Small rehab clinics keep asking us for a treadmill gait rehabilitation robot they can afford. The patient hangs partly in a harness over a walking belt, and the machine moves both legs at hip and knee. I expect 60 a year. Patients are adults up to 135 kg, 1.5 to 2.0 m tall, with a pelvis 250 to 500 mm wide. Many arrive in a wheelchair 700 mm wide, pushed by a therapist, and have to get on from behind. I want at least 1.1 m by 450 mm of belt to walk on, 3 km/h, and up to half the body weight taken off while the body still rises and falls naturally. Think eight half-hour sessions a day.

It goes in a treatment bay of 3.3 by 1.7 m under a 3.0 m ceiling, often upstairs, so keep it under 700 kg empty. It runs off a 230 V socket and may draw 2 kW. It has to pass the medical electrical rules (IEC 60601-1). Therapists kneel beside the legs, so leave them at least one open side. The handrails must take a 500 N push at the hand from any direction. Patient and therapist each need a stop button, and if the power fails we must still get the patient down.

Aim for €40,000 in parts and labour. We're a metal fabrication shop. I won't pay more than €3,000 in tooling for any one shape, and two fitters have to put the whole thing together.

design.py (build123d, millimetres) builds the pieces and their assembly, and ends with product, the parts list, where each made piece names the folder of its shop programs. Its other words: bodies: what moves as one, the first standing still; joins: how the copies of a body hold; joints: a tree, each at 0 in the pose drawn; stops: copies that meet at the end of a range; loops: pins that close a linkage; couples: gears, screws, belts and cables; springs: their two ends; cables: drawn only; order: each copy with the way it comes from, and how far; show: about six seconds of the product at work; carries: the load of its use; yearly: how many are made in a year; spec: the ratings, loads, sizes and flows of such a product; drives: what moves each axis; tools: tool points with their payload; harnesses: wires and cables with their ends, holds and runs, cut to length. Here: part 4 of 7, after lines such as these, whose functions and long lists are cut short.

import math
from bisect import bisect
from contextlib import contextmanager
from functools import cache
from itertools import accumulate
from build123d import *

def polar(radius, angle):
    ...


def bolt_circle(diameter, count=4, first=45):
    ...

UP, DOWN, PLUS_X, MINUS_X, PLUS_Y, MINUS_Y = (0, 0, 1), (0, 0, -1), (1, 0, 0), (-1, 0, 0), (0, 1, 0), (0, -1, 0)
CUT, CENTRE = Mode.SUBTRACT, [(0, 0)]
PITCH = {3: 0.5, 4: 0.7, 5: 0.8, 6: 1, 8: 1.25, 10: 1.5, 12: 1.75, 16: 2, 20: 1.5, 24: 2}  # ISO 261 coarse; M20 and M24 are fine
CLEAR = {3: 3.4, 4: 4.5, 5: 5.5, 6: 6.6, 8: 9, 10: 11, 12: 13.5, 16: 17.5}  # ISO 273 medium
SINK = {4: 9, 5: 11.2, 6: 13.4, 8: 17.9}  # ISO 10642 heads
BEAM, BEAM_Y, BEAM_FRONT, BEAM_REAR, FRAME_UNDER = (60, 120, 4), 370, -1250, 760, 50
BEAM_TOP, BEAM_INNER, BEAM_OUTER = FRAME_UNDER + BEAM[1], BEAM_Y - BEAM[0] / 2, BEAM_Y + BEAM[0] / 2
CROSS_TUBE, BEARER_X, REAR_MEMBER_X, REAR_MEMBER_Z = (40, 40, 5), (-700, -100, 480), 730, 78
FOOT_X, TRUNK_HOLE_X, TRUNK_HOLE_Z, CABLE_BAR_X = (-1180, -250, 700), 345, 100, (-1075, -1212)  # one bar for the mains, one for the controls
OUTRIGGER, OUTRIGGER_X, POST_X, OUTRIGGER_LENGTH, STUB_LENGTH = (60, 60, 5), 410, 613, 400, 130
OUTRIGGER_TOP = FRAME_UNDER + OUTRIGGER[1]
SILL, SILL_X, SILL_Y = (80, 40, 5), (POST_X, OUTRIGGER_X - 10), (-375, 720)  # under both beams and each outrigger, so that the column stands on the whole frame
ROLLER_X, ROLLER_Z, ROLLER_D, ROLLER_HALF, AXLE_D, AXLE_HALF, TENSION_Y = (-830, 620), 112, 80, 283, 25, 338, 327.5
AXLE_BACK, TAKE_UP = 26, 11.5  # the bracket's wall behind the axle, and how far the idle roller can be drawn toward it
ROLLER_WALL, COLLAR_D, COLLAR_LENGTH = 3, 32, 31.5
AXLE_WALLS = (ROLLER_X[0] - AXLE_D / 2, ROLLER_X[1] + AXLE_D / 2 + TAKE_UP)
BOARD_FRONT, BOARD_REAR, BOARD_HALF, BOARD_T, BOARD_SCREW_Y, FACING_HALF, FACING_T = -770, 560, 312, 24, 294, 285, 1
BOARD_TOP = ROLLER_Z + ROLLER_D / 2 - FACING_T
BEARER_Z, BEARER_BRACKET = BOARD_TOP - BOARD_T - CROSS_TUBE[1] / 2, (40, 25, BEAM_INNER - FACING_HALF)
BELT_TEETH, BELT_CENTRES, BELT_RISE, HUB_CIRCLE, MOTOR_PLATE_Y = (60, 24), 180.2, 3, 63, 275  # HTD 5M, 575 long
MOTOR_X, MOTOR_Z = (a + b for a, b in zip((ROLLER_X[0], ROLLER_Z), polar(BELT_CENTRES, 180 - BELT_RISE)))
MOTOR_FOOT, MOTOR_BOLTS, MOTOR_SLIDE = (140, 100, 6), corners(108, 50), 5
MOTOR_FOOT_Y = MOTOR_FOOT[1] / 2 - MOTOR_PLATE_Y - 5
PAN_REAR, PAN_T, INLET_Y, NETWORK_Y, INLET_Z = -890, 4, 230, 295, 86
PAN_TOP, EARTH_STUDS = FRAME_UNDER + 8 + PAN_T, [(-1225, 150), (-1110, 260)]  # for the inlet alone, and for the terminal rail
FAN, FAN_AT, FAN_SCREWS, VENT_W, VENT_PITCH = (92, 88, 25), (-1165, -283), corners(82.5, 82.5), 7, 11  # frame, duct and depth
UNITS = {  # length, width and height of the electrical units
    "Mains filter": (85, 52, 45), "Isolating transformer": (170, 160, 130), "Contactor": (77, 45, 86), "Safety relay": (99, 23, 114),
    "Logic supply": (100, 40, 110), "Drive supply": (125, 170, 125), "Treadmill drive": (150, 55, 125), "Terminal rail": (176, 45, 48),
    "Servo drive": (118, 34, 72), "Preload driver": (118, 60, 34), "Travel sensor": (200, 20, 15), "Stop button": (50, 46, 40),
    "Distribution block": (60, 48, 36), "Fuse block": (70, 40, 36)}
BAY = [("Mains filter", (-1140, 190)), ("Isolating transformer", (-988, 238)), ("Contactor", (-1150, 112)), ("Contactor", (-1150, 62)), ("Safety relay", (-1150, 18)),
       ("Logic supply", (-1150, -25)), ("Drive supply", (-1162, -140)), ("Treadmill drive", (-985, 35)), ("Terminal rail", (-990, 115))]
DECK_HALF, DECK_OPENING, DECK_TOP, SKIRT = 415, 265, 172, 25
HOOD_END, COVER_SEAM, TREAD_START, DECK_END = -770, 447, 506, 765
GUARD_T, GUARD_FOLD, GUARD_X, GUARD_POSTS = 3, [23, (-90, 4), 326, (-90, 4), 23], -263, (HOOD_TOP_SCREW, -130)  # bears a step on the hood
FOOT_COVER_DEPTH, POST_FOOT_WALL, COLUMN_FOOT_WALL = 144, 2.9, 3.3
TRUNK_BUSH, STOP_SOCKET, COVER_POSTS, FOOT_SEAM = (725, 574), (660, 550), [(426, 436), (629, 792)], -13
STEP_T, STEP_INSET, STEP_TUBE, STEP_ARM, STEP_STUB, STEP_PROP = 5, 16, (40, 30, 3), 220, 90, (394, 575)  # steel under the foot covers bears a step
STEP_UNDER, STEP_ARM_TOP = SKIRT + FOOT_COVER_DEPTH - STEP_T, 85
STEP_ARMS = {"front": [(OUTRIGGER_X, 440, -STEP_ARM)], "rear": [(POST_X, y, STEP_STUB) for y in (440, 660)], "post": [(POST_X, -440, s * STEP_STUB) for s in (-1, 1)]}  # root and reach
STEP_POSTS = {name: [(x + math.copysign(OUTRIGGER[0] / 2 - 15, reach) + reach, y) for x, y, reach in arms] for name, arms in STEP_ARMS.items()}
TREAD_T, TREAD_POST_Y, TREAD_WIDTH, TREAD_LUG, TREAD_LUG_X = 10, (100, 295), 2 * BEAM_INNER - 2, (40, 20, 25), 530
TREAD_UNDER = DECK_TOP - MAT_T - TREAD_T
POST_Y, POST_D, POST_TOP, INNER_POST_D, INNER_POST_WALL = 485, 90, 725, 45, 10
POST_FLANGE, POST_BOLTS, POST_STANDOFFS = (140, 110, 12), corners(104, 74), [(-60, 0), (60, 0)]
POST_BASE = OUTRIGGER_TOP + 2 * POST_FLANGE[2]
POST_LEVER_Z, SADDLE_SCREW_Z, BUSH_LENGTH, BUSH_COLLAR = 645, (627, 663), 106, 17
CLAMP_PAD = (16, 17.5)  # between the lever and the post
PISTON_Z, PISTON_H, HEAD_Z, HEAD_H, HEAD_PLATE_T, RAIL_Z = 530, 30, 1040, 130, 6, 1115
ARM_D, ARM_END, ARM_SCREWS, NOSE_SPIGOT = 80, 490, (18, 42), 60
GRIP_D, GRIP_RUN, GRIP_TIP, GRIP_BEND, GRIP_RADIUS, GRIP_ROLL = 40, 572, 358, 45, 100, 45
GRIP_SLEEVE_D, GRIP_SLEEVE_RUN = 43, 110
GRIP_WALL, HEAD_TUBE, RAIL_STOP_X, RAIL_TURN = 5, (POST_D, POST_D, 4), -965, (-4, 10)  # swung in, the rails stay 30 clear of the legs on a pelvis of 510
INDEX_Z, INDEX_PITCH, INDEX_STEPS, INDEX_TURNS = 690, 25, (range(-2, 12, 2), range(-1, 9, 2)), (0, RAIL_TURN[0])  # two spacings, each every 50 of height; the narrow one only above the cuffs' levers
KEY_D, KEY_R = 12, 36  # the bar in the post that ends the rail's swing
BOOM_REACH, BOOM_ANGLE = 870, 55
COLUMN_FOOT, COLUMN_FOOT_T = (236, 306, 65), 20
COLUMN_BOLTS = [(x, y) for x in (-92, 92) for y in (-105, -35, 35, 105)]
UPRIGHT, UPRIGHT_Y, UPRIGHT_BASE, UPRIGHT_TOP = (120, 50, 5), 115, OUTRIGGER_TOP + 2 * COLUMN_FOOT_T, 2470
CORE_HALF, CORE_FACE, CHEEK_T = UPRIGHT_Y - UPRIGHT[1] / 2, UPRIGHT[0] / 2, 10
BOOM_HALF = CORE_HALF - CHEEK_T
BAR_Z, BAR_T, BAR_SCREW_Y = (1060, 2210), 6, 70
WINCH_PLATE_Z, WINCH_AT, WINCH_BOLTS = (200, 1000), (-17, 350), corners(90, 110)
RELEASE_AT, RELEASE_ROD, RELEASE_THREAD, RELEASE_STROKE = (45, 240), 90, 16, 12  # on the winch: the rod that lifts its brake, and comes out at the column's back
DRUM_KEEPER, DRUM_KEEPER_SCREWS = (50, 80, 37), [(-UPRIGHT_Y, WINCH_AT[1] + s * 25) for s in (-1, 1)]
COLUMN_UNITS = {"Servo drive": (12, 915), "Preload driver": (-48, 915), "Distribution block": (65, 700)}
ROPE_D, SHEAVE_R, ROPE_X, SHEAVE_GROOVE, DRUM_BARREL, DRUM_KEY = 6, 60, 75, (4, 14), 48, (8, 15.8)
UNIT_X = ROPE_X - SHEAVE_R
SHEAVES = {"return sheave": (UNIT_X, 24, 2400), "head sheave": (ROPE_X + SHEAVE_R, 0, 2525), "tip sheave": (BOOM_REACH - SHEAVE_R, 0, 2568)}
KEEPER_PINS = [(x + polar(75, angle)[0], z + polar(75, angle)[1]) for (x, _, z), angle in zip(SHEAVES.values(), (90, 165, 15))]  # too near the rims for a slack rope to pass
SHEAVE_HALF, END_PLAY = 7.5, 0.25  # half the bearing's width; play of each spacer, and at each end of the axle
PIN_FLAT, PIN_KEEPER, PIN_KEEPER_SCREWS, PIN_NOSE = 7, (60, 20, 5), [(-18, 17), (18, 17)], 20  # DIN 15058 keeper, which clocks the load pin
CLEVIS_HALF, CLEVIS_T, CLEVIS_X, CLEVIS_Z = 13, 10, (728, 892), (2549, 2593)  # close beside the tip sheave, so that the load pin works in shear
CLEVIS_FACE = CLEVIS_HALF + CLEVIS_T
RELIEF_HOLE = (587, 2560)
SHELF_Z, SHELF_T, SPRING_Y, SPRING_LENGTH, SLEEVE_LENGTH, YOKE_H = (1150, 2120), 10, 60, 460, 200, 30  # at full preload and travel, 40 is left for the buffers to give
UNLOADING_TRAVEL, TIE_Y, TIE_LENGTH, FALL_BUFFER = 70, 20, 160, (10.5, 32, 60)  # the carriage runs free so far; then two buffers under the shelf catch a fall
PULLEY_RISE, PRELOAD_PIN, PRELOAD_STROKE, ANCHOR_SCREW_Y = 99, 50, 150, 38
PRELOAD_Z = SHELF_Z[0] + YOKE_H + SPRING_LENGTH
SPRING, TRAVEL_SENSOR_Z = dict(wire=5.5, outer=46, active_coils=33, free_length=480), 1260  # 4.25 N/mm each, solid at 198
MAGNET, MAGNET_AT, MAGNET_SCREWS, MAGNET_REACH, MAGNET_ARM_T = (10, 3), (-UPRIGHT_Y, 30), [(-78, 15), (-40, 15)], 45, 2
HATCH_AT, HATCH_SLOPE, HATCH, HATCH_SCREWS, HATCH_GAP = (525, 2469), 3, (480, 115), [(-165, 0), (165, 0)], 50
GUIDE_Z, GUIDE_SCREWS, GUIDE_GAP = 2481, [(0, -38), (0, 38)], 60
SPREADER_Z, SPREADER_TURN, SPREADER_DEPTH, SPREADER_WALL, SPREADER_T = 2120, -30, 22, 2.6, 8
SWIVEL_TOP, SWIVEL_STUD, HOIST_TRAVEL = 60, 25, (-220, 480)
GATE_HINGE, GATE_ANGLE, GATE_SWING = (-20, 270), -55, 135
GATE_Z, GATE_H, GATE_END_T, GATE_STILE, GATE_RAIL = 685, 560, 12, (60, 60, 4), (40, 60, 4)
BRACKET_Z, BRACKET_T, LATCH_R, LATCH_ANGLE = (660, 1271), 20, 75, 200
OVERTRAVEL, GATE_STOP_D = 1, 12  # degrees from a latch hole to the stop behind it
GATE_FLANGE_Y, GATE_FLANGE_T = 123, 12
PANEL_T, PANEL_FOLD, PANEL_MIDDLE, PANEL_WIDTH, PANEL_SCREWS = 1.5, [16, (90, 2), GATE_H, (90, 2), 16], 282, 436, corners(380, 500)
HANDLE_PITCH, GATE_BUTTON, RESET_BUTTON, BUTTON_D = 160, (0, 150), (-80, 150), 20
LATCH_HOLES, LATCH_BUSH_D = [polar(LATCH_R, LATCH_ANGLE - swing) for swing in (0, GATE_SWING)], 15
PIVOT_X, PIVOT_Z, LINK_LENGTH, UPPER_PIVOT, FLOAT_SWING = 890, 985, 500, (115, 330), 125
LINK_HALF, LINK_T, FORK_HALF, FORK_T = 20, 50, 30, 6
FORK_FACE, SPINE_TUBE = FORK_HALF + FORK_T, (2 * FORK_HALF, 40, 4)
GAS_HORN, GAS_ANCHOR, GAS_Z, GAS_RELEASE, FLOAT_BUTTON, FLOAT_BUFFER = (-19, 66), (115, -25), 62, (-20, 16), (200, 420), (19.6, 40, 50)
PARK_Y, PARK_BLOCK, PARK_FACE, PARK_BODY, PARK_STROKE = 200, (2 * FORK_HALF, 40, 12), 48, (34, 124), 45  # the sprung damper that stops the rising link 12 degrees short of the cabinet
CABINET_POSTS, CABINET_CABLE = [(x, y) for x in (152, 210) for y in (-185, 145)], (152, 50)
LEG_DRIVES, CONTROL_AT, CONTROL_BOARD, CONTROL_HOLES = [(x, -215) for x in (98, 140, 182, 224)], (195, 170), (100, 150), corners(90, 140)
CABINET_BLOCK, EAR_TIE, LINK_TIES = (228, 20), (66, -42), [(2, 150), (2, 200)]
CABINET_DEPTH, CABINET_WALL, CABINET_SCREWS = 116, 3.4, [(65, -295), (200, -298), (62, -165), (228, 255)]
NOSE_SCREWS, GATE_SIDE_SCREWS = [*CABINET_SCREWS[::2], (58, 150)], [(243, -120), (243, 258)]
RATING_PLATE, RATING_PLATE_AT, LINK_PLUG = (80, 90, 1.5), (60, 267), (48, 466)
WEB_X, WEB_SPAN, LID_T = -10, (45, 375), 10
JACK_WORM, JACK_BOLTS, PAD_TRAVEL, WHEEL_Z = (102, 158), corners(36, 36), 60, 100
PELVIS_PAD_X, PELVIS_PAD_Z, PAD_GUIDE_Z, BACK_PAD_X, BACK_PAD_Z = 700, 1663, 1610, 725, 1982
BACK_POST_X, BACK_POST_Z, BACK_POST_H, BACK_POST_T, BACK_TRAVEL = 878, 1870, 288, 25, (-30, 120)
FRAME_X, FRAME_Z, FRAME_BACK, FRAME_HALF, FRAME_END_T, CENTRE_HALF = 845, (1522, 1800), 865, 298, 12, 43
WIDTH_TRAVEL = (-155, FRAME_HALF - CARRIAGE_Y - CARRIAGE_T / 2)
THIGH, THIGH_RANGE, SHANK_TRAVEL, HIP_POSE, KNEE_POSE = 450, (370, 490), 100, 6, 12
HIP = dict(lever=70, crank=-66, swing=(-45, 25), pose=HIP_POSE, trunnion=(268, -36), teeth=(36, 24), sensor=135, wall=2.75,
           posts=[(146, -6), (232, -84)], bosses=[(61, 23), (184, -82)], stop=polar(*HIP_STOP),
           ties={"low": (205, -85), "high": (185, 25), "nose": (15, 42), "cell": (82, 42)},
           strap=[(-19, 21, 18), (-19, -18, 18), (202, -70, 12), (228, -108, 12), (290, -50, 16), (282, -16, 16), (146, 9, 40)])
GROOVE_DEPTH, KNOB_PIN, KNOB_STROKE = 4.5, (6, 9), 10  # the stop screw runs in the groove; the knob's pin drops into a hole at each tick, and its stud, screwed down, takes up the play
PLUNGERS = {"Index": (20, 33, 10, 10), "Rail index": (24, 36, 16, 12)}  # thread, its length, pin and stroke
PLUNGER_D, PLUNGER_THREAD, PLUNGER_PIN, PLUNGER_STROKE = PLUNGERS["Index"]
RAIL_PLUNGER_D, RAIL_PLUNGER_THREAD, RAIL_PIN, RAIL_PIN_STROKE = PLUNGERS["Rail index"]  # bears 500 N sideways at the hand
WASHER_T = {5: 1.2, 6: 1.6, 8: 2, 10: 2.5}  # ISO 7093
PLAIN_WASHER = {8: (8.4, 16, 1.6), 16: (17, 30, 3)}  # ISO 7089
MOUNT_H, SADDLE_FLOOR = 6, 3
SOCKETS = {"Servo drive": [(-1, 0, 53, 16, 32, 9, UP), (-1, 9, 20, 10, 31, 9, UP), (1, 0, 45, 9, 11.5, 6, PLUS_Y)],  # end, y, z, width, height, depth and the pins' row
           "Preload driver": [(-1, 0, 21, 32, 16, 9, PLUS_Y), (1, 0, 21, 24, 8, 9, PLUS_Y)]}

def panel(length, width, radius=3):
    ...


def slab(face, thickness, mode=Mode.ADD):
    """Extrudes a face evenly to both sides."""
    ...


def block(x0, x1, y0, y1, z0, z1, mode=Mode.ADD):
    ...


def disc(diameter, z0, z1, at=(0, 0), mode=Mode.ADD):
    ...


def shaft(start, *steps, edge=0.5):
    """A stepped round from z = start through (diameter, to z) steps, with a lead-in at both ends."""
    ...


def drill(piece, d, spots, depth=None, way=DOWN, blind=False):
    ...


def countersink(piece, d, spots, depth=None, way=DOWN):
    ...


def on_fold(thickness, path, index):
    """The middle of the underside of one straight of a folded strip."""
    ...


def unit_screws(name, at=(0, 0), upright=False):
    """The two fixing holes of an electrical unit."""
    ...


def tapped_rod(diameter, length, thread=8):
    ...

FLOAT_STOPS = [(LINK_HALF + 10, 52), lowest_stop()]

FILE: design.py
def electrical_unit(name):
    """A cased unit on a foot plate, with cooling slots and sockets."""
    length, width, height = UNITS[name]
    with BuildPart() as case:
        extrude(panel(length + 24, width), 3, dir=UP)
        extrude(panel(length, width), height, dir=UP)
        if height > 100:
            for x in range(-30, 31, 12):
                for s in (-1, 1):
                    block(x - 2, x + 2, s * (width / 2 - 2), s * width, 20, height - 20, CUT)
        if name == "Stop button":
            shaft(height, (28, height + 16), (40, height + 30), edge=3)
        for end, y, z, across, up, depth, _ in SOCKETS.get(name, ()):
            block(end * (length / 2 - depth), end * length / 2, y - across / 2, y + across / 2, z - up / 2, z + up / 2, CUT)
        drill(case, CLEAR[4], [(*at, 3) for at in unit_screws(name)], 3)
    return case.part


def make_guide_rod():
    return tapped_rod(20, 2 * FRAME_HALF)


def make_mains_inlet():
    with BuildPart() as inlet:
        extrude(panel(70, 32), 3, dir=UP)
        extrude(panel(47.5, 27.5, 2.5), 28, dir=DOWN)
        block(-21, 3, -9, 9, -14, 3, CUT)
        block(9, 21, -9, 9, 3, 7)  # rocker
        drill(inlet, CLEAR[3], [(s * 30, 0, 3) for s in (-1, 1)], 3)
    return inlet.part


def make_network_socket():
    with BuildPart() as socket:
        extrude(panel(42, 28), 3, dir=UP)
        disc(23.6, -24, 0)
        block(-6, 6, -5, 5, -12, 3, CUT)
        drill(socket, CLEAR[3], [(s * 17, 0, 3) for s in (-1, 1)], 3)
    return socket.part


def make_cooling_fan():
    frame, duct, depth = FAN
    with BuildPart() as fan:
        extrude(panel(frame, frame, 5), depth, dir=UP)
        disc(duct, 0, depth, mode=CUT)
        disc(37, 0, depth - 1)
        for turn in (0, 90):
            slab(Pos(0, 0, 1.5) * Rot(0, 0, turn) * panel(duct + 2, 4, 1), 3)
        for turn in range(0, 360, 60):
            slab(Rot(0, 0, turn) * Pos(28, 0, 14) * Rot(35, 0, 0) * panel(26, 22, 4), 1.5)
        drill(fan, 4.3, FAN_SCREWS)
    return fan.part


def make_tie_mount():
    with BuildPart() as mount:
        extrude(panel(20, 20), 2, dir=UP)
        block(-5, 5, -4, 4, 2, 6)
        block(-3, 3, -4, 4, 2, 4, CUT)
    return mount.part


def make_tie_saddle():
    with BuildPart() as saddle:
        extrude(panel(18, 15), MOUNT_H, dir=UP)
        disc(SINK[4] + 0.2, SADDLE_FLOOR, MOUNT_H, mode=CUT)
        block(-2.6, 2.6, -8, 8, SADDLE_FLOOR, SADDLE_FLOOR + 1.5, CUT)
        countersink(saddle, 4, [(0, 0, SADDLE_FLOOR)], SADDLE_FLOOR)
    return saddle.part


# ---------------------------------------------------------------- Places, bodies, joints and order of assembly

PLACES, BODIES, JOINS, JOINTS, STOPS, LOOPS, COUPLES, DRIVES, SPRINGS, ROPES, STEPS = {}, {"frame": []}, [], [], [], [], [], [], [], [], [[]]
STANDARD = {}


def facing(origin, way, x=None):
    return Plane(origin, x_dir=x, z_dir=way).location


def across_x(x, y=0, z=0):
    """For flat pieces that stand across x: their x runs along y, their y up."""
    return facing((x, y, z), PLUS_X, PLUS_Y)


def across_y(x, y, z=0):
    """For flat pieces that stand across y: their y runs up."""
    return facing((x, y, z), MINUS_Y, PLUS_X)


class Seat:
    """A place on the patient's left; with hand = -1, its mirror image on the right."""

    def __init__(self, at=Location(), hand=1):
        self.at, self.hand, self.side = at, hand, "left" if hand > 0 else "right"

    def __mul__(self, move):
        return Seat(self.at * move, self.hand)

    def point(self, x=0, y=0, z=0):
        at = (self.at * Pos(x, y, z)).position
        return [at.X, at.Y * self.hand, at.Z]

    def way(self, way):
        return [b - a for a, b in zip(self.point(), self.point(*way))]

    def place(self, even):
        """The location of a piece that is symmetric along its axis even."""
        x, z = (Vector(*self.way(way)) * (self.hand if even == axis else 1) for way, axis in ((PLUS_X, "x"), (UP, "z")))
        return facing(self.point(), z, x)


WORLD = Seat()
SIDES = (WORLD, Seat(hand=-1))


def copy_of(piece, body, seat, even="y"):
    PLACES.setdefault(piece, []).append(seat.place(even))
    name = f"{piece}-{len(PLACES[piece])}"
    BODIES.setdefault(body, []).append(name)
    return name


def step(copies, seat, way=UP, **how):
    if "path" in how:
        how["path"] = [seat.way(move) for move in how["path"]]
    elif STEPS[-1] and "in_place" not in how:
        how = {"from": seat.way(way), "travel": 60, **how}
    STEPS[-1].append({"put": copies, **how})


def put(piece, body, seat, way=UP, even="y", **how):
    """Fits one copy, which comes from way; a join's word names the copies that it is joined to."""
    name = copy_of(piece, body, seat, even)
    for word in ("weld", "press", "glue", "sew", "tie", "clamp", "rests"):
        others = how.pop(word, [])
        JOINS.extend([name, other, word] for other in ([others] if isinstance(others, str) else others))
    step([name], seat, way, **how)
    return name


def pair(fixed, moving, seat, way=UP, **how):
    """Fits the two parts of a bought unit, each given as (piece, body)."""
    names = [copy_of(*part, seat) for part in (fixed, moving)]
    step(names, seat, way, **how)
    return names


@contextmanager
def group(name, seat, way=UP, **how):
    STEPS.append([])
    yield
    steps = STEPS.pop()
    STEPS[-1].append({"group": name, "steps": steps})
    step(["@" + name], seat, way, **{"travel": 400, **how})


def standard(kind, d, length):
    norm = {"Cap screw": "ISO4762 M", "Button screw": "ISO7380 M", "Countersunk screw": "ISO10642 M", "Set screw": "ISO4026 M", "Dowel pin": "ISO2338 "}[kind]
    name = f"{kind} {norm.partition(' ')[2]}{d}x{length}"
    STANDARD[name] = {"bought": f"{norm}{d}x{length}"}
    return name


def screws(kind, d, length, body, seat, spots=CENTRE, z=0, way=UP, **how):
    """Screws whose heads bear at height z of seat and face way. In metal they go in with medium thread locker."""
    names = [copy_of(standard(kind + " screw", d, length), body, seat * facing((*spot, z)[:3], way)) for spot in spots]
    step(names, seat, way, **how or {"travel": length + 10})
    return names


def dowel(d, length, body, seat, into, way=UP):
    return put(standard("Dowel pin", d, length), body, seat, way, press=into, travel=length + 5)


def thread(male, d, start, end, pitch=None):
    return {"male": male, "d": d, "pitch": pitch or PITCH[d], "from": list(start), "to": list(end)}


def axial(male, d, z0, z1, at=(0, 0), pitch=None):
    return thread(male, d, (*at, z0), (*at, z1), pitch)


def bought(name, finish, grams, material="steel", **more):
    return {"bought": name, "finish": finish, "material": material, "grams": grams, **more}


def standoffs(d, length, body, seat, spots=CENTRE, z=0):
    name = f"Standoff M{d}x{length}"
    STANDARD[name] = bought(f"hexagon spacer M{d} x {length}, male and female", "zinc steel", round(0.02 * d * d * length, 1),
                            threads=[axial(True, d, 0, -6), axial(False, d, length, max(length - 9, 2))])
    step([copy_of(name, body, seat * Pos(*spot, z)) for spot in spots], seat, travel=20)


def lever(d, stud, body, seat):
    name = f"Clamp lever M{d}x{stud}"
    STANDARD[name] = bought(f"ratchet clamp lever with stud M{d} x {stud}", "black paint", {6: 35, 8: 80, 10: 170}[d], "zinc", threads=[axial(True, d, 0, -stud)])
    return put(name, body, seat, travel=stud + 5)


def large_washer(d, body, seat, way=UP, **how):
    name = f"Large washer M{d}"
    STANDARD[name] = bought(f"large washer ISO 7093 M{d}", "zinc steel", round(0.012 * d ** 3, 1))
    return put(name, body, seat, way, **how or {"travel": 10})


def end_washer(d, body, seat, **how):
    """A large washer and its screw on the end of a pin."""
    washer = large_washer(d, body, seat, **how)
    screws("Button", d, 2 * d, body, seat, z=WASHER_T[d], **how)
    return washer


def lock_nut(d, body, seat):
    STANDARD[f"Lock nut M{d}"] = {"bought": f"ISO10511 M{d}"}
    return put(f"Lock nut M{d}", body, seat, travel=20)


def washered_screws(d, length, body, seat, spots, z, **how):
    STANDARD[f"Washer M{d}"] = {"bought": f"ISO7089 M{d}"}
    step([copy_of(f"Washer M{d}", body, seat * Pos(*at, z)) for at in spots], seat, **how or {"travel": 10})
    screws("Cap", d, length, body, seat, spots, z + PLAIN_WASHER[d][2], **how)


def bearing(size, inner_body, outer_body, seat, housing, way=UP):
    inner, outer = pair((f"Bearing {size} inner ring", inner_body), (f"Bearing {size} outer ring", outer_body), seat, way)
    JOINS.append([outer, housing, "press"])
    return inner


def unit(name, body, seat):
    copy = put(name, body, seat, travel=150)
    screws("Cap", 4, 8, body, seat, unit_screws(name), 3)
    return copy


def joint(name, kind, on, moves, seat, way=UP, **more):
    turn = seat.hand if kind == "hinge" else 1
    JOINTS.append({"name": name, "type": kind, "on": on, "moves": moves, "at": seat.point(), "axis": [turn * v for v in seat.way(way)], **more})


def stops(name, *ends):
    STOPS.extend({"joint": name, "at": at, "between": list(between)} for at, *between in ends)


FITTED = {}  # copies and seats that the wiring and later steps come back to


def base_frame():
    """MIG welded in a jig."""
    beams = [put("Side beam", "frame", side * across_x(BEAM_FRONT, -BEAM_Y, BEAM_TOP - BEAM[1] / 2), PLUS_Y, "x", travel=200) for side in SIDES]
    rear = put("Cross member", "frame", WORLD * across_y(REAR_MEMBER_X, 0, REAR_MEMBER_Z), PLUS_Y, weld=beams, travel=150)
    pan = put("Floor pan", "frame", WORLD * Pos(0, 0, PAN_TOP - PAN_T / 2), weld=beams, travel=150)
    put("Front plate", "frame", WORLD * across_x(BEAM_FRONT + PAN_T / 2), DOWN, weld=[pan, *beams])
    put("Gearmotor bed", "frame", WORLD * Pos(MOTOR_X, MOTOR_FOOT_Y, PAN_TOP - PAN_T - 4), DOWN, weld=pan)
    for side, beam in zip(SIDES, beams):
        for y in TREAD_POST_Y:
            put("Tread post", "frame", side * Pos(REAR_MEMBER_X, -y, REAR_MEMBER_Z + CROSS_TUBE[1] / 2), weld=rear, travel=100)
        for x, turn in zip(AXLE_WALLS, (180, 0)):
            put("Axle bracket", "frame", side * across_y(x, -TENSION_Y, ROLLER_Z) * Rot(0, turn, 0), PLUS_Y, "z", weld=beam, travel=100)
        for piece, x, z in (*(("Bearer bracket", x, BEARER_Z - CROSS_TUBE[1] / 2) for x in BEARER_X), ("Tread lug", TREAD_LUG_X, TREAD_UNDER)):
            put(piece, "frame", side * facing((x, -BEAM_INNER, z), PLUS_Y, MINUS_X), even="x", weld=beam)
        for x in GUARD_POSTS:
            put("Guard post", "frame", side * Pos(HOOD_END + x, -BEAM_Y, BEAM_TOP), weld=beam)
    middle = OUTRIGGER_TOP - OUTRIGGER[1] / 2
    stub = put("Post stub", "frame", WORLD * across_y(POST_X, -BEAM_OUTER, middle), weld=beams[0])
    outriggers = [put("Outrigger", "frame", WORLD * facing((x, BEAM_OUTER, middle), PLUS_Y, PLUS_X), weld=beams[1]) for x in (POST_X, OUTRIGGER_X)]
    for x, at, tube in zip(SILL_X, COVER_POSTS[::-1], outriggers):
        put("Sill", "frame", WORLD * facing((x, SILL_Y[0], FRAME_UNDER - SILL[1] / 2), PLUS_Y, PLUS_X), PLUS_Y, weld=[*beams, tube])
        put("Cover post", "frame", WORLD * Pos(*at, OUTRIGGER_TOP), weld=tube)
    put("Cover post", "frame", WORLD * Pos(*STEP_PROP, OUTRIGGER_TOP), weld=outriggers[1])
    for name, tube in (("front", outriggers[1]), ("rear", outriggers[0]), ("post", stub)):
        for (x, y, reach), at in zip(STEP_ARMS[name], STEP_POSTS[name]):
            root = WORLD * facing((x, y, STEP_ARM_TOP - STEP_TUBE[1] / 2), (reach, 0, 0), PLUS_Y) * Pos(0, 0, OUTRIGGER[0] / 2)
            arm = put("Step arm" if name == "front" else "Step stub", "frame", root, weld=tube)
            put("Step post", "frame", WORLD * Pos(*at, STEP_ARM_TOP), weld=arm)
    for side, under in zip(SIDES, (stub, outriggers[0])):
        put("Post pad", "frame", side * Pos(POST_X, -POST_Y, OUTRIGGER_TOP + POST_FLANGE[2] / 2), weld=under, travel=100)
    put("Column pad", "frame", COLUMN * Pos(0, 0, OUTRIGGER_TOP + COLUMN_FOOT_T / 2), weld=outriggers, travel=100)
    feet = [(side * Pos(x, -BEAM_Y), beam) for side, beam in zip(SIDES, beams) for x in FOOT_X]
    feet += [(WORLD * Pos(x, BEAM_OUTER + OUTRIGGER_LENGTH - 40) * Rot(0, 0, 90), tube) for x, tube in zip((POST_X, OUTRIGGER_X), outriggers)]
    for seat, tube in feet:
        put("Foot pad", "frame", seat * Pos(0, 0, FRAME_UNDER - 6), DOWN, weld=tube)
    for k, (seat, _) in enumerate(feet, 1):
        with group(f"foot {k}", seat, DOWN, travel=60):
            put("Levelling foot", "frame", seat)
            put("Thin nut M12", "frame", seat * facing((0, 0, FRAME_UNDER - 12), DOWN), DOWN)


def roller(name, x, driven):
    ends = [side * across_y(x, 0, ROLLER_Z) for side in SIDES]
    with group(name, WORLD, travel=100):
        tube = put("Roller tube", name, ends[0])
        hubs = [put("Drive hub" if driven and end.hand > 0 else "Roller hub", name, end * Pos(0, 0, ROLLER_HALF), weld=tube) for end in ends]
        for end, hub in zip(ends, hubs):
            bearing(6205, "frame", name, end * Pos(0, 0, ROLLER_HALF - 15), hub)
        put("Roller axle", "frame", ends[0], travel=700)
        for end in ends:
            put("Axle collar", "frame", end * Pos(0, 0, ROLLER_HALF), even="x", travel=80)
            screws("Set", 4, 4, "frame", end, [(0, AXLE_D / 2 + 4, ROLLER_HALF + COLLAR_LENGTH / 2)], way=PLUS_Y)
        if driven:
            put("Roller pulley", name, ends[0] * Pos(0, 0, ROLLER_HALF), travel=80)
            screws("Cap", 5, 30, name, ends[0], bolt_circle(HUB_CIRCLE), ROLLER_HALF + 20)
    joint("treadmill" if driven else name, "hinge", "frame", name, ends[0], DOWN)
    return tube


def treadmill():
    """Both endless belts go over deck and rollers on the bench, and all is lowered into the frame together."""
    with group("deck", WORLD, travel=220):
        board = put("Deck board", "frame", WORLD * Pos(0, 0, BOARD_TOP - BOARD_T / 2))
        put("Deck facing", "frame", WORLD * Pos(0, 0, BOARD_TOP + FACING_T / 2), glue=board)
        for x in BEARER_X:
            put("Deck bearer", "frame", WORLD * across_y(x, 0, BEARER_Z), MINUS_Y, glue=board)
        tubes = [roller("drive roller", ROLLER_X[0], True), roller("idle roller", ROLLER_X[1], False)]
        belt = put("Walking belt", "frame", WORLD * across_y(ROLLER_X[0], 0, ROLLER_Z), DOWN, travel=650)
        drive_belt = put("Roller drive belt", "frame", WORLD * across_y(ROLLER_X[0], -ROLLER_HALF - 14, ROLLER_Z) * Rot(0, 0, 180 - BELT_RISE), travel=70)
    screws("Countersunk", 6, 80, "frame", WORLD, [(x, s * BOARD_SCREW_Y) for x in BEARER_X for s in (-1, 1)], BOARD_TOP)
    for wall, out, length in zip(AXLE_WALLS, (-1, 1), (50, 60)):  # the drive roller is drawn hard against its brackets; the idle roller tensions and tracks the belt
        screws("Cap", 8, length, "frame", WORLD, [(wall + AXLE_BACK * out, s * TENSION_Y, ROLLER_Z) for s in (-1, 1)], way=(out, 0, 0))
    axis, foot = WORLD * across_y(MOTOR_X, 0, MOTOR_Z), WORLD * Pos(MOTOR_X, MOTOR_FOOT_Y, PAN_TOP)
    seat = axis * facing((0, 0, MOTOR_PLATE_Y - 5), DOWN, PLUS_X)
    with group("treadmill motor", seat, path=[(0, 0, 60), (0, -200, 0)]):
        sole = put("Gearmotor foot", "frame", foot * Pos(0, 0, MOTOR_FOOT[2] / 2))
        put("Gearmotor plate", "frame", axis * Pos(0, 0, MOTOR_PLATE_Y), PLUS_Y, weld=sole)
        motor = pair(("Treadmill gearmotor with encoder", "frame"), ("Treadmill gearmotor shaft", "treadmill motor"), seat, travel=120)
        screws("Button", 6, 20, "frame", axis, bolt_circle(90), MOTOR_PLATE_Y + 5)
        small = put("Gearmotor pulley", "treadmill motor", axis * Pos(0, 0, ROLLER_HALF))
        screws("Set", 5, 8, "treadmill motor", axis, [(-17.5, 0, ROLLER_HALF + 34)], way=MINUS_X)
    washered_screws(8, 20, "frame", foot, MOTOR_BOLTS, MOTOR_FOOT[2])
    joint("treadmill motor", "hinge", "frame", "treadmill motor", axis, DOWN)
    COUPLES.append({"follows": "idle roller", "drive": "treadmill", "between": tubes[::-1], "belt": belt})
    COUPLES.append({"follows": "treadmill motor", "drive": "treadmill", "between": [small, "Roller pulley-1"], "belt": drive_belt})
    DRIVES.append({"joint": "treadmill", "by": motor, "rated": 27, "peak": 54, "speed": 1440, "brake": False})  # 3.6 km/h
    FITTED["treadmill motor"] = motor[0], seat


def bay_unit(name, at):
    seat = WORLD * Pos(*at, PAN_TOP)
    FITTED["second " * (name in FITTED) + name] = unit(name, "frame", seat), seat


def power_bay():
    for each in BAY[1:]:
        bay_unit(*each)
    seat = WORLD * Pos(*FAN_AT, PAN_TOP)
    FITTED["fan"] = put("Cooling fan", "frame", seat), seat  # draws air across the bay, and blows it out underneath
    screws("Cap", 4, 30, "frame", seat, FAN_SCREWS, FAN[2])
    for name, y, reach in (("Mains inlet", INLET_Y, 30), ("Network socket", NETWORK_Y, 17)):
        seat = WORLD * facing((BEAM_FRONT, y, INLET_Z), MINUS_X, PLUS_Y)
        FITTED[name] = put(name, "frame", seat), seat
        screws("Button", 3, 8, "frame", seat, [(-reach, 0), (reach, 0)], 3)
    FITTED["earth"] = screws("Cap", 4, 8, "frame", WORLD, EARTH_STUDS, PAN_TOP)
    for x in CABLE_BAR_X:
        ends = [(x, s * BEAM_Y) for s in (-1, 1)]
        standoffs(4, 35, "frame", WORLD, ends, BEAM_TOP)
        put("Cable bar", "frame", WORLD * Pos(x, 0, BEAM_TOP + 37))
        screws("Button", 4, 10, "frame", WORLD, ends, BEAM_TOP + 39)


def post_seat(side):
    return side * Pos(POST_X, -POST_Y) * Rot(0, 0, 0 if side.hand > 0 else 180)


def step_plate(name, y, props=(), **how):
    put(f"{name.capitalize()} step plate", "frame", WORLD * Pos(POST_X, y, STEP_UNDER + STEP_T / 2), **how)
    screws("Countersunk", 4, 10, "frame", WORLD, [*STEP_POSTS[name], *props], STEP_UNDER + STEP_T)


def rail_posts():
    for side in SIDES:
        post = post_seat(side)
        with group(f"{side.side} post", post):
            flange = put("Post flange", "frame", post * Pos(0, 0, POST_BASE - POST_FLANGE[2] / 2))
            key = put("Post key", "frame", side * Pos(POST_X, -POST_Y, POST_BASE) * Pos(*polar(KEY_R, sum(RAIL_TURN) / 2 - 90)), weld=flange)
            put("Post tube", "frame", post * Pos(0, 0, POST_BASE), weld=[flange, key], travel=520)
        screws("Cap", 10, 25, "frame", post, POST_BOLTS, POST_BASE)
        standoffs(4, STEP_UNDER - POST_BASE, "frame", post, POST_STANDOFFS, POST_BASE)
        FITTED[f"{side.side} key"] = key
    seat = WORLD * Pos(POST_X, -POST_Y, SKIRT)
    step_plate("post", -POST_Y, travel=750)
    put("Post foot cover", "frame", seat, travel=750)
    screws("Button", 4, 16, "frame", seat, POST_STANDOFFS, FOOT_COVER_DEPTH + POST_FOOT_WALL)


def foot_cover_screws(k):
    x, y = POST_STANDOFFS[k]
    screws("Button", 4, 16, "frame", WORLD, [(POST_X + x, POST_Y + y), COVER_POSTS[k]], SKIRT + FOOT_COVER_DEPTH + COLUMN_FOOT_WALL)


def rear_foot_cover():
    bush, socket = (WORLD * Pos(*at, SKIRT + FOOT_COVER_DEPTH + COLUMN_FOOT_WALL) for at in (TRUNK_BUSH, STOP_SOCKET))
    step_plate("rear", POST_Y, way=PLUS_X, travel=120)
    with group("rear foot cover", WORLD, path=[(0, 0, 20), (170, 0, 0)]):
        cover = put("Rear foot cover", "frame", WORLD * Pos(POST_X, POST_Y, SKIRT))
        put("Edge bush", "frame", bush, press=cover)  # the bushes hold by moulded barbs
        panel_part("Stop socket", "frame", socket, COLUMN_FOOT_WALL)
    foot_cover_screws(1)


def front_foot_cover():
    step_plate("front", POST_Y, [STEP_PROP], way=MINUS_X, travel=300)
    put("Front foot cover", "frame", WORLD * Pos(POST_X, POST_Y, SKIRT), path=[(0, 0, 3), (-48, 0, 0), (*polar(500, BOOM_ANGLE + 90), 0)])
    foot_cover_screws(0)


def handrail(side):
    body, post, axis = f"{side.side} handrail", post_seat(side), side * Pos(POST_X, -POST_Y)
    nose = axis * facing((-ARM_END, 0, RAIL_Z), MINUS_X, DOWN)
    with group(body, axis, path=[(0, 0, 210), (-900, 0, 0)]):
        inner = put(f"{side.side.capitalize()} inner post", body, axis * Pos(0, 0, PISTON_Z))
        under = put("Head plate", body, axis * Pos(0, 0, HEAD_Z + HEAD_PLATE_T / 2), weld=inner, travel=150)
        head = put("Post head", body, axis * Pos(0, 0, HEAD_Z + HEAD_PLATE_T), weld=under, travel=150)
        put("Head plate", body, axis * Pos(0, 0, HEAD_Z + HEAD_H - HEAD_PLATE_T / 2), weld=[head, inner])
        FITTED[body] = put("Rail arm", body, nose, weld=head)
        put("Arm nose", body, nose, weld=FITTED[body], travel=80)
        grip = axis * facing((NOSE_SPIGOT - ARM_END, 0, RAIL_Z), MINUS_X, (0, *polar(1, 90 - GRIP_ROLL)))
        button = axis * Pos(RAIL_STOP_X, 0, RAIL_Z)
        with group(f"{side.side} grip", grip, travel=120):
            tube = put("Rail grip", body, grip)
            put("Grip sleeve", body, grip, press=tube, along=tube)
            put("Grip plug", body, grip * Pos(GRIP_RADIUS, 0, GRIP_RUN) * Rot(0, GRIP_BEND, 0) * Pos(-GRIP_RADIUS, 0, GRIP_TIP), press=tube)
            if side.hand < 0:
                for x, _ in unit_screws("Stop button"):
                    put("Button clamp", body, button * across_x(x), even="x", travel=GRIP_RUN + 20)
        for z, length in zip(ARM_SCREWS, (20, 25)):  # one presses on the grip, one enters a hole in it
            screws("Set", 8, length, body, nose, [(ARM_D / 2, 0, -z)], way=PLUS_X)
        put("Post plug", body, axis * Pos(0, 0, HEAD_Z + HEAD_H), press=inner)
        if side.hand < 0:
            mount("head", body, head, axis, (-20, -POST_D / 2, HEAD_Z + 28), MINUS_Y, MINUS_X, 5)
            screws("Set", 6, 8, body, button, unit_screws("Stop button"), -GRIP_SLEEVE_D / 2 - 8, DOWN)
            FITTED["rail button"] = unit("Stop button", body, button * Pos(0, 0, 32)), button * Pos(0, 0, 32)
        bush = put("Post bush", "frame", post * Pos(0, 0, POST_TOP), DOWN, travel=230)
        clamp = put("Clamp pad", "frame", post * facing((INNER_POST_D / 2, 0, POST_LEVER_Z), PLUS_X, UP), travel=30)
        guide = put("Post guide", body, axis * Pos(0, 0, PISTON_Z), DOWN, "x")
        put("Spring pin", body, axis * facing((-40, 0, PISTON_Z + PISTON_H / 2), PLUS_X), press=[inner, guide], travel=100)
    put("Clamp saddle", "frame", post * Pos(POST_D / 2 + 10, 0, POST_LEVER_Z), PLUS_X)
    screws("Cap", 6, 35, "frame", post, [(POST_D / 2 + 20, 0, z) for z in SADDLE_SCREW_Z], way=PLUS_X)
    lever(10, 32, "frame", post * facing((INNER_POST_D / 2 + CLAMP_PAD[1] + 32, 0, POST_LEVER_Z), PLUS_X, UP))
    low, high = POST_TOP + BUSH_COLLAR - HEAD_Z, POST_TOP - BUSH_LENGTH - PISTON_Z - PISTON_H
    turn = sorted(side.hand * angle for angle in RAIL_TURN)  # the swing that sets the grips' spacing
    pin = index_plunger(f"{side.side} rail pin", "frame", axis * facing((0, INNER_POST_D / 2 + 1, INDEX_Z), PLUS_Y), (POST_D - INNER_POST_D) / 2 - 1, "Rail index")  # it carries height and swing; the lever takes up the play
    joint(body, "turn-slide", "frame", body, axis * Pos(0, 0, POST_TOP), range={"slide": [low, high], "turn": turn}, holds_by=[pin, inner], after={f"{side.side} rail pin": RAIL_PIN_STROKE})
    stops(body + ".slide", (low, under, bush), (high, guide, bush))
    stops(body + ".turn", *((at, guide, FITTED[f"{side.side} key"]) for at in turn))


def sheave(name, on, seat, spacers, way):
    with group(name, seat, way, travel=200):
        wheel = put("Sheave", name, seat)
        bearing(6304, on, name, seat * Pos(0, 0, -SHEAVE_HALF), wheel)
        put("Bore circlip", name, seat * Pos(0, 0, SHEAVE_HALF), travel=20)
        for spacer, out in zip(spacers, (DOWN, UP)):
            put(spacer, on, seat * facing((0, 0, SHEAVE_HALF * out[2]), out), travel=120)
    joint(name, "hinge", on, name, seat)


def boom_sheaves():
    """Each axle is pushed through both cheeks, and the load pin through its clevis."""
    spacers = (("Short sheave spacer", "Long sheave spacer"), ("Sheave spacer",) * 2, ("Pulley spacer",) * 2)
    for (name, (x, y, z)), beside in zip(SHEAVES.items(), spacers):
        sheave(name, "frame", COLUMN * across_y(x, y, z), beside, PLUS_Y)
        seat = COLUMN * across_y(x, 0, z)
        if name == "tip sheave":
            FITTED[name] = put("Rope load pin", "frame", seat, travel=220), seat
            put("Load pin keeper", "frame", seat * Pos(0, 0, CLEVIS_FACE + PIN_KEEPER[2] / 2), PLUS_Y)
            screws("Button", 6, 12, "frame", seat, PIN_KEEPER_SCREWS, CLEVIS_FACE + PIN_KEEPER[2], travel=100)
        else:
            put("Sheave axle", "frame", seat, travel=260)
            for out in (UP, DOWN):
                end_washer(8, "frame", seat * facing((0, 0, (CORE_HALF + END_PLAY) * out[2]), out), travel=80)
    standoffs(6, 90, "frame", COLUMN * across_y(0, BOOM_HALF), KEEPER_PINS)
    put("Cable bush", "frame", COLUMN * across_y(RELIEF_HOLE[0], -CORE_HALF, RELIEF_HOLE[1]), press="Boom cheek-1")


def column_core():
    """MIG welded lying flat."""
    foot = put("Column foot", "frame", COLUMN * Pos(0, 0, UPRIGHT_BASE - COLUMN_FOOT_T / 2))
    uprights = [put("Upright", "frame", COLUMN * Pos(0, s * UPRIGHT_Y, UPRIGHT_BASE), weld=foot) for s in (-1, 1)]
    cheeks = [put("Boom cheek", "frame", COLUMN * across_y(0, s * (CORE_HALF - CHEEK_T / 2)), PLUS_Y, weld=upright, travel=250) for s, upright in zip((-1, 1), uprights)]
    for z in (SHELF_Z[0] - SHELF_T / 2, SHELF_Z[1] + SHELF_T / 2):
        put("Shelf", "frame", COLUMN * Pos(UNIT_X, 0, z) * Rot(0, 0, 90), MINUS_Y, weld=uprights, travel=150)
    put("Winch plate", "frame", COLUMN * across_x(-CORE_FACE - 4), DOWN, weld=uprights)
    for z in BAR_Z:
        for turn in (0, 180):
            put("Cover bar", "frame", COLUMN * Rot(0, 0, turn) * across_x(CORE_FACE + BAR_T / 2, 0, z), weld=uprights)
    put("Boom floor", "frame", HATCH_SEAT * Pos(0, 0, HATCH_GAP + 2), weld=cheeks, travel=150)
    put("Guide plate", "frame", COLUMN * Pos(BOOM_REACH, 0, GUIDE_Z + GUIDE_GAP + 3), weld=cheeks, travel=100)
    bridges = [put("Clevis bridge", "frame", COLUMN * across_x(x + s * CLEVIS_T / 2, 0, sum(CLEVIS_Z) / 2), PLUS_Y, weld=cheeks, travel=100) for x, s in zip(CLEVIS_X, (-1, 1))]
    for s in (-1, 1):
        put("Clevis plate", "frame", COLUMN * across_y(0, s * (CLEVIS_HALF + CLEVIS_T / 2)), PLUS_Y, weld=bridges, travel=100)
    put("Horn bracket", "frame", HORN_SEAT * Pos(0, 0, -4), PLUS_X, weld=cheeks[1])
    for piece, z in zip(("Lower hinge bracket", "Upper hinge bracket"), BRACKET_Z):
        put(piece, "frame", COLUMN * Pos(*GATE_HINGE, z), PLUS_Y, weld=uprights[1])


def unloading_unit():
    """The rope lifts the pulley carriage against two springs; the actuator moves the beam that backs them."""
    base, beam_at, top = (COLUMN * across_x(UNIT_X, 0, z) for z in (SHELF_Z[0], PRELOAD_Z, SHELF_Z[1]))
    rods = [COLUMN * Pos(UNIT_X, s * SPRING_Y, SHELF_Z[0]) for s in (-1, 1)]
    pulley, actuator = COLUMN * across_y(UNIT_X, 0, SHELF_Z[0] + PULLEY_RISE), COLUMN * facing((UNIT_X, 0, SHELF_Z[1] - PRELOAD_PIN), DOWN, PLUS_Y)
    with group("unloading unit", COLUMN, PLUS_X):
        carriage = put("Pulley carriage", "pulley carriage", base)
        sheave("moving sheave", "pulley carriage", pulley, ("Pulley spacer",) * 2, PLUS_Y)
        put("Pulley pin", "pulley carriage", pulley)
        for out in (UP, DOWN):
            end_washer(8, "pulley carriage", pulley * facing((0, 0, 25 * out[2]), out))
        for rod in rods:
            put("Spring sleeve", "pulley carriage", rod * Pos(0, 0, YOKE_H), press=carriage, travel=200)
            spring = put("Unloading spring", "pulley carriage", rod * Pos(0, 0, YOKE_H), travel=200)
            SPRINGS.append({"copy": spring, "from": ["pulley carriage", rod.point(z=YOKE_H)], "to": ["preload beam", rod.point(z=YOKE_H + SPRING_LENGTH)]})
        beam = put("Preload beam", "preload beam", beam_at, PLUS_Y)
        drive = pair(("Preload actuator with encoder", "frame"), ("Preload actuator rod", "preload beam"), actuator, DOWN, travel=460)
        dowel(10, 50, "preload beam", beam_at * facing((-25, PRELOAD_PIN, 0), PLUS_X), beam)
        anchor = put("Preload beam", "frame", top * Rot(0, 0, 180), MINUS_Y, travel=100)
        dowel(10, 50, "frame", top * facing((-25, -PRELOAD_PIN, 0), PLUS_X), anchor)
        for rod in rods:
            put("Spring rod", "frame", rod, travel=860)
    screws("Cap", 8, 25, "frame", COLUMN, [(UNIT_X, s * SPRING_Y) for s in (-1, 1)], SHELF_Z[0] - SHELF_T, DOWN, path=[(0, 0, -30), (200, 0, 0)])
    screws("Cap", 8, 25, "frame", COLUMN, [(UNIT_X, s * ANCHOR_SCREW_Y) for s in (-1, 1)], SHELF_Z[1] + SHELF_T, path=[(0, 0, 30), (200, 0, 0)])
    for s in (-1, 1):
        head = COLUMN * facing((UNIT_X, s * TIE_Y, SHELF_Z[0] - SHELF_T - UNLOADING_TRAVEL - FALL_BUFFER[2]), DOWN)
        with group(f"tie bolt {(s + 3) // 2}", COLUMN, path=[(0, 0, -30), (24, 0, 0), (0, 0, -110), (200, 0, 0)]):
            bolt = screws("Cap", 10, TIE_LENGTH, "pulley carriage", head, z=WASHER_T[10])
            washer = large_washer(10, "pulley carriage", head, DOWN, rests=bolt, travel=170)
            buffer = put("Fall buffer", "pulley carriage", head * Pos(0, 0, -FALL_BUFFER[2]), DOWN, glue=washer, travel=170)
    joint("unloading", "slide", "frame", "pulley carriage", rods[0], range=[0, UNLOADING_TRAVEL])
    stops("unloading", (0, carriage, "Shelf-1"), (UNLOADING_TRAVEL, buffer, "Shelf-1"))
    joint("preload", "slide", "frame", "preload beam", beam_at, MINUS_Y, range=[0, PRELOAD_STROKE])
    DRIVES.append({"joint": "preload", "by": drive, "rated": 6000, "peak": 6000, "speed": 5, "brake": True})
    FITTED["preload"] = drive[0], actuator

def column():
    with group("column", COLUMN, travel=700):
        column_core()
        unloading_unit()
        boom_sheaves()
        seat = COLUMN * across_x(-CORE_FACE, *WINCH_AT)
        winch = [copy_of("Winch gearmotor with encoder", "frame", seat), copy_of("Winch shaft", "drum", seat)]
        release = copy_of("Winch release rod", "emergency lowering", seat * Pos(*RELEASE_AT))
        step([*winch, release], seat, travel=250)
        # Pulled, the rod lifts the brake, and the patient sinks against the centrifugal brake without power; the brake's spring draws it back
        joint("emergency lowering", "slide", "frame", "emergency lowering", seat * Pos(*RELEASE_AT, 20), DOWN, range=[0, RELEASE_STROKE], holds_by=[winch[0], release])
        screws("Cap", 8, 20, "frame", seat, WINCH_BOLTS, -8, DOWN)
        put("Rope drum", "drum", seat * Pos(0, 0, 105), travel=80)
        put("Drum washer", "drum", seat * Pos(0, 0, 168))
        screws("Button", 10, 25, "drum", seat, z=171)
        put("Drum keeper", "frame", COLUMN * across_x(CORE_FACE), MINUS_X)
        screws("Cap", 5, 45, "frame", COLUMN * across_x(CORE_FACE), DRUM_KEEPER_SCREWS, DRUM_KEEPER[2])
        joint("winch", "hinge", "frame", "drum", seat * Pos(0, 0, 90), range=[round(math.degrees(mm / SHEAVE_R)) for mm in HOIST_TRAVEL])
        DRIVES.append({"joint": "winch", "by": winch, "rated": 120, "peak": 180, "speed": 30, "brake": True})  # 3,000 N peak, 31 mm/s
        FITTED["winch"] = winch[0], seat
        for name, at in COLUMN_UNITS.items():
            seat = COLUMN * facing((-CORE_FACE, *at), PLUS_X, UP)
            FITTED["column " + name] = unit(name, "frame", seat), seat
        seat = COLUMN * facing((CORE_FACE, -UPRIGHT_Y, TRAVEL_SENSOR_Z), PLUS_X, UP)
        FITTED["travel"] = unit("Travel sensor", "frame", seat), seat
        seat = COLUMN * across_x(UNIT_X + 20 + MAGNET_REACH, 0, SHELF_Z[0])
        standoffs(4, MAGNET_REACH, "pulley carriage", seat, MAGNET_SCREWS, -MAGNET_REACH)
        with group("magnet arm", seat, travel=40):
            arm = put("Magnet arm", "pulley carriage", seat * Pos(0, 0, MAGNET_ARM_T / 2))
            put("Travel magnet", "pulley carriage", seat * facing((*MAGNET_AT, 0), DOWN), glue=arm)
        screws("Button", 4, 10, "pulley carriage", seat, MAGNET_SCREWS, MAGNET_ARM_T)
        put("Spring balancer", "frame", BALANCER_SEAT, travel=120)
        screws("Cap", 4, 8, "frame", BALANCER_SEAT, [(-72, 0), (72, 0)], 3)
    for s, spots in ((1, COLUMN_BOLTS[4:]), (-1, COLUMN_BOLTS[:4])):
        washered_screws(16, 40, "frame", COLUMN, spots, UPRIGHT_BASE, path=[(0, 0, 70), (200 * s, 0, 0)])


def fit_gate_panel(piece, s):
    face = GATE * facing((PANEL_MIDDLE, s * (GATE_RAIL[0] / 2 + PANEL_T), GATE_Z + GATE_H / 2), (0, -s, 0), UP)
    outside = face * Rot(180, 0, 0)
    with group(piece.lower(), outside, travel=40):
        put(piece, "gate", face * on_fold(PANEL_T, PANEL_FOLD, 2).inverse())
        if s < 0:
            put("Gate handle", "gate", outside)
            screws("Button", 6, 12, "gate", face, [(k * HANDLE_PITCH / 2, 0) for k in (-1, 1)], PANEL_T)
        else:
            seat = outside * Pos(*GATE_BUTTON[::-1])
            FITTED["gate button"] = put("Stop button", "gate", seat), seat
            screws("Button", 4, 10, "gate", seat, unit_screws("Stop button"), 3)
            for at in unit_screws("Stop button"):
                lock_nut(4, "gate", seat * facing((*at, -PANEL_T), DOWN))
            panel_part("Reset button", "gate", face * Pos(*RESET_BUTTON[::-1]) * Rot(180, 0, 0), PANEL_T)
    screws("Button", 4, 10, "gate", outside, [spot[::-1] for spot in PANEL_SCREWS])


def gate():
    top = GATE_Z + GATE_H
    with group("gate", GATE, PLUS_Y):
        stile = put("Gate stile", "gate", GATE * Pos(0, 0, GATE_Z))
        rails = [put("Gate rail", "gate", GATE * across_x(0, 0, z), weld=stile) for z in (GATE_Z + GATE_RAIL[1] / 2, top - GATE_RAIL[1] / 2)]
        under = put("Stop disc", "gate", GATE * Pos(0, 0, GATE_Z - GATE_END_T / 2), DOWN, weld=stile)
        over = put("Latch disc", "gate", GATE * Pos(0, 0, top + GATE_END_T / 2), weld=stile)
        flange = put("Gate flange", "gate", CABINET[0] * Pos(0, 0, -GATE_FLANGE_Y - GATE_FLANGE_T / 2), weld=rails)
        put("Edge bush", "gate", CABINET[1] * Pos(*CABINET_CABLE, GATE_FLANGE_Y + GATE_FLANGE_T), press=flange, travel=20)
        put("Gate bush", "gate", GATE * facing((0, 0, GATE_Z - GATE_END_T), DOWN), press=under)
        put("Gate bush", "gate", GATE * Pos(0, 0, top + GATE_END_T), press=over)
        for at in LATCH_HOLES:
            put("Latch bush", "gate", GATE * Pos(*at, top), press=over, travel=20)
        mount("stile", "gate", stile, GATE, (GATE_STILE[0] / 2, 0, 860), PLUS_X, UP, TRUNK_D)
        fit_gate_panel("Gate front panel", -1)
        for k in (1, 2):
            mount(f"panel {k}", "gate", "Gate front panel-1", GATE, (200 * k, -GATE_RAIL[0] / 2, PIVOT_Z + CABINET_CABLE[1]), PLUS_Y, PLUS_X, TRUNK_D)
    put("Gate pin", "frame", GATE * Pos(0, 0, BRACKET_Z[0] - BRACKET_T / 2), travel=650)
    end_washer(8, "frame", GATE * Pos(0, 0, BRACKET_Z[1] + BRACKET_T / 2))
    end_washer(8, "frame", GATE * facing((0, 0, BRACKET_Z[0] - BRACKET_T / 2), DOWN))
    pin = index_plunger("gate pin", "frame", GATE * Pos(*polar(LATCH_R, LATCH_ANGLE), top + GATE_END_T + 1), BRACKET_T + 3)
    ends = [-OVERTRAVEL, GATE_SWING + OVERTRAVEL]
    joint("gate", "hinge", "frame", "gate", GATE * Pos(0, 0, GATE_Z), range=ends, holds_by=[pin, "Latch bush-1"], after={"gate pin": PLUNGER_STROKE})
    stop = dowel(GATE_STOP_D, 35, "frame", GATE * Pos(*polar(LATCH_R, LATCH_ANGLE), BRACKET_Z[0] - BRACKET_T / 2), "Lower hinge bracket-1", DOWN)
    stops("gate", *((at, under, stop) for at in ends))


def index_plunger(name, on, seat, face, kind="Index"):
    """Screwed in until its thread ends at the seat, and locked by a nut on the face."""
    d, _, _, stroke = PLUNGERS[kind]
    with group(name, seat, travel=45):
        body, pin = pair((f"{kind} plunger", on), (f"{kind} pin", name), seat)
        put(f"Thin nut M{d}", on, seat * Pos(0, 0, face), DOWN)
    joint(name, "slide", on, name, seat, range=[0, stroke], holds_by=[body, pin])  # its own spring holds the pin out
    return pin


def panel_part(piece, body, seat, wall):
    FITTED[piece] = put(piece, body, seat), seat
    put(f"Thin nut M{BUTTON_D}", body, seat * facing((0, 0, -wall), DOWN))


def axle_screws(body, spots):
    for cheek in CABINET:
        screws("Cap", 10, 20, body, cheek, spots, FORK_FACE)


def holder():
    cheeks = [put("Holder cheek", "pelvis", HOLDER[0] * Pos(0, 0, FORK_HALF + FORK_T / 2))]
    web = put("Holder web", "pelvis", WORLD * across_x(PIVOT_X + WEB_X), PLUS_X, weld=cheeks)
    lid = put("Holder lid", "pelvis", WORLD * Pos(PIVOT_X, 0, BACK_POST_Z - LID_T / 2), weld=[web, *cheeks])
    put("Holder cheek", "pelvis", HOLDER[1] * Pos(0, 0, FORK_HALF + FORK_T / 2), even="z", weld=[web, lid])
    put("Back post", "pelvis", WORLD * across_x(BACK_POST_X + BACK_POST_T / 2, 0, BACK_POST_Z), PLUS_Y, weld=lid)
    jack, pad = HOLDER[0] * Pos(*JACK_WORM), WORLD * across_x(PELVIS_PAD_X, 0, PELVIS_PAD_Z)
    parts = [copy_of("Pad jack", "pelvis", jack), copy_of("Pad jack worm", "pad wheel", jack * Rot(0, 0, 90)), copy_of("Pad jack screw", "pelvis pad", pad)]
    step(parts, jack, PLUS_X, travel=400)
    screws("Button", 5, 12, "pelvis", jack, JACK_BOLTS, FORK_FACE)
    joint("pelvis pad", "slide", "pelvis", "pelvis pad", WORLD * across_x(FRAME_X, 0, PAD_GUIDE_Z), DOWN, range=[0, PAD_TRAVEL], holds_by=parts[::2])
    joint("pad wheel", "hinge", "pelvis", "pad wheel", jack)
    COUPLES.append({"follows": "pad wheel", "drive": "pelvis pad", "ratio": 360, "between": parts[1:], "unit": True})
    return web


def release_cable(face, rod, eye):
    """A Bowden cable from the button on the right shell to one strut; the left one crosses over behind the upper link."""
    far, out = CABINET[1], -face.hand * GAS_Z
    way = [((FLOAT_BUTTON[0] + 4 * face.hand, FLOAT_BUTTON[1], CABINET_DEPTH + CABINET_WALL - 30), DOWN)]
    way += [((228, 365, 0), (0, -0.5, -1)), ((150, 275, out), (-0.7, -0.7, 0))] if face.hand > 0 else [((160, 340, out), (-0.3, -1, 0))]
    way += [((132, 200, out), MINUS_Y), ((128, 90, out), MINUS_Y), ((156, 12, out), MINUS_Y)]
    ROPES.append({"d": 4, "finish": "black plastic", "through": [*(["gate", far.point(*at), far.way(Vector(to).normalized())] for at, to in way), [rod, eye.point(*GAS_RELEASE), eye.way(MINUS_Y)]]})


def carrier():
    """The cabinet's fork with both links, the gas springs and the holder."""
    near = CABINET[0]
    with group("carrier", near, travel=700):
        far = put("Cabinet cheek", "gate", CABINET[1] * Pos(0, 0, FORK_HALF + FORK_T / 2), even="z")
        for at in CABINET_POSTS:
            put("Cabinet post", "gate", CABINET[1] * Pos(*at, FORK_FACE), weld=far)
        spine = put("Cabinet spine", "gate", near * facing((222, -280, 0), PLUS_Y, UP), PLUS_X, weld=far)
        park = near * facing((0, PARK_Y, 0), PLUS_X, UP)
        bridge = put("Damper block", "gate", park * Pos(0, 0, PARK_FACE + PARK_BLOCK[2] / 2), PLUS_X, weld=far)
        cheek = put("Cabinet cheek", "gate", near * Pos(0, 0, FORK_HALF + FORK_T / 2), weld=[spine, bridge])
        damper = pair(("Parking damper", "gate"), ("Parking damper rod", "parking damper"), park, DOWN, travel=100)
        put("Thin nut M20", "gate", park * facing((0, 0, PARK_FACE), DOWN))
        put("Gas spring pin", "gate", near * Pos(*GAS_ANCHOR), press=[far, cheek], travel=150)
        for face, wall in zip(CABINET, (cheek, far)):
            put("Edge bush", "gate", face * Pos(*CABINET_CABLE, FORK_FACE), press=wall, travel=20)
        parked, lowest = (near * Pos(*at) for at in FLOAT_STOPS)
        pin = put("Link axle", "gate", parked, MINUS_X, travel=150)
        with group("float buffer", near, MINUS_X, travel=150):
            buffer = put("Float buffer", "gate", lowest * Pos(0, 0, -FLOAT_BUFFER[2] / 2), press=put("Link axle", "gate", lowest))
        axle_screws("gate", FLOAT_STOPS)
        pivots = {"upper link": UPPER_PIVOT, "lower link": (0, 0)}
        for name, at in pivots.items():
            with group(name, near, MINUS_X):
                link = put(name.capitalize(), name, near * Pos(*at))
                for rise, body in ((0, "gate"), (LINK_LENGTH, "pelvis")):
                    for face in CABINET:
                        put("Link bush", name, face * Pos(at[0], at[1] + rise, LINK_T / 2), press=link)
                    put("Link axle", body, near * Pos(at[0], at[1] + rise), travel=80)
                if at == UPPER_PIVOT:
                    put("Gas spring pin", name, near * Pos(*at) * Pos(*GAS_HORN), press=link, travel=120)
                    screws("Button", 6, 12, name, near * Pos(*at), [LINK_PLUG], LINK_T / 2)
        axle_screws("gate", list(pivots.values()))
        with group("holder", near, MINUS_X):
            web = holder()
        axle_screws("pelvis", [(x, y + LINK_LENGTH) for x, y in pivots.values()])
        horn = Vector(UPPER_PIVOT) + Vector(GAS_HORN)
        reach = Vector(GAS_ANCHOR) - horn
        for face in CABINET:  # rods downward, so that their seals stay oiled
            tube, rod = f"{face.side} gas spring", f"{face.side} gas spring rod"
            seat = face * Pos(horn.X, horn.Y, GAS_Z) * Rot(0, 0, math.degrees(math.atan2(reach.Y, reach.X)))
            eye = seat * Pos(reach.length, 0)
            strut = [copy_of("Gas spring tube", tube, seat), copy_of("Gas spring rod", rod, eye, "z")]
            step(strut, seat)
            end_washer(6, "upper link", seat * Pos(0, 0, 6.5))
            end_washer(6, "gate", eye * Pos(0, 0, 6.5))
            joint(rod, "hinge", "gate", rod, eye)
            joint(tube, "slide", rod, tube, seat * Pos(240, 0), MINUS_X)
            LOOPS.append({"between": [tube, "upper link"], "at": seat.point(), "axis": seat.way(UP)})
            release_cable(face, rod, eye)
            standoffs(4, CABINET_DEPTH - FORK_FACE, "gate", face, CABINET_SCREWS if face.hand > 0 else NOSE_SCREWS + GATE_SIDE_SCREWS, FORK_FACE)
        for limb, at in zip(LIMBS, LEG_DRIVES):
            seat = near * Pos(*at, FORK_FACE) * Rot(0, 0, -90)
            FITTED[f"{limb} drive"] = unit("Servo drive", "gate", seat), seat
        seat = near * Pos(*CABINET_BLOCK, FORK_FACE) * Rot(0, 0, 90)
        FITTED["Fuse block"] = unit("Fuse block", "gate", seat), seat
        board = near * Pos(*CONTROL_AT, FORK_FACE)
        standoffs(3, 10, "gate", board, CONTROL_HOLES)
        put("Control board", "gate", board * Pos(0, 0, 10), travel=100)
        screws("Button", 3, 8, "gate", board, CONTROL_HOLES, 11.6)
        holder_covers()
    screws("Cap", 12, 30, "gate", CABINET[1], CABINET_POSTS, GATE_FLANGE_Y + GATE_FLANGE_T)
    # The struts lock the float at any height, parked too; with their button latched in, it follows the gait, and they carry its weight
    raised = {"hip": HIP["swing"][0] - HIP_POSE, "knee": -KNEE_POSE, "thigh length knob": KNOB_STROKE, "thigh length": THIGH_RANGE[0] - THIGH}
    joint("pelvis float", "hinge", "gate", "lower link", near, range=[0, FLOAT_SWING], holds_by=strut,
          after={"swivel": -SPREADER_TURN, "left width": WIDTH_TRAVEL[1], **{f"{side.side} {name}": at for side in SIDES for name, at in raised.items()}})
    joint("pelvis level", "hinge", "lower link", "pelvis", HOLDER[0])
    joint("upper link", "hinge", "gate", "upper link", near * Pos(*UPPER_PIVOT))
    LOOPS.append({"between": ["upper link", "pelvis"], "at": HOLDER[0].point(*UPPER_PIVOT), "axis": near.way(UP)})
    # The damper's 90 N m outweigh the struts' 75, so the link comes to rest with room for fingers; it is pushed home by hand, and locked
    joint("parking damper", "slide", "gate", "parking damper", park * Pos(0, 0, PARK_FACE), DOWN, range=[0, PARK_STROKE], holds_by=damper, after={"pelvis float": 15})  # its own spring pushes it out
    stops("pelvis float", (0, "Lower link-1", pin), (FLOAT_SWING, "Upper link-1", buffer))
    return web
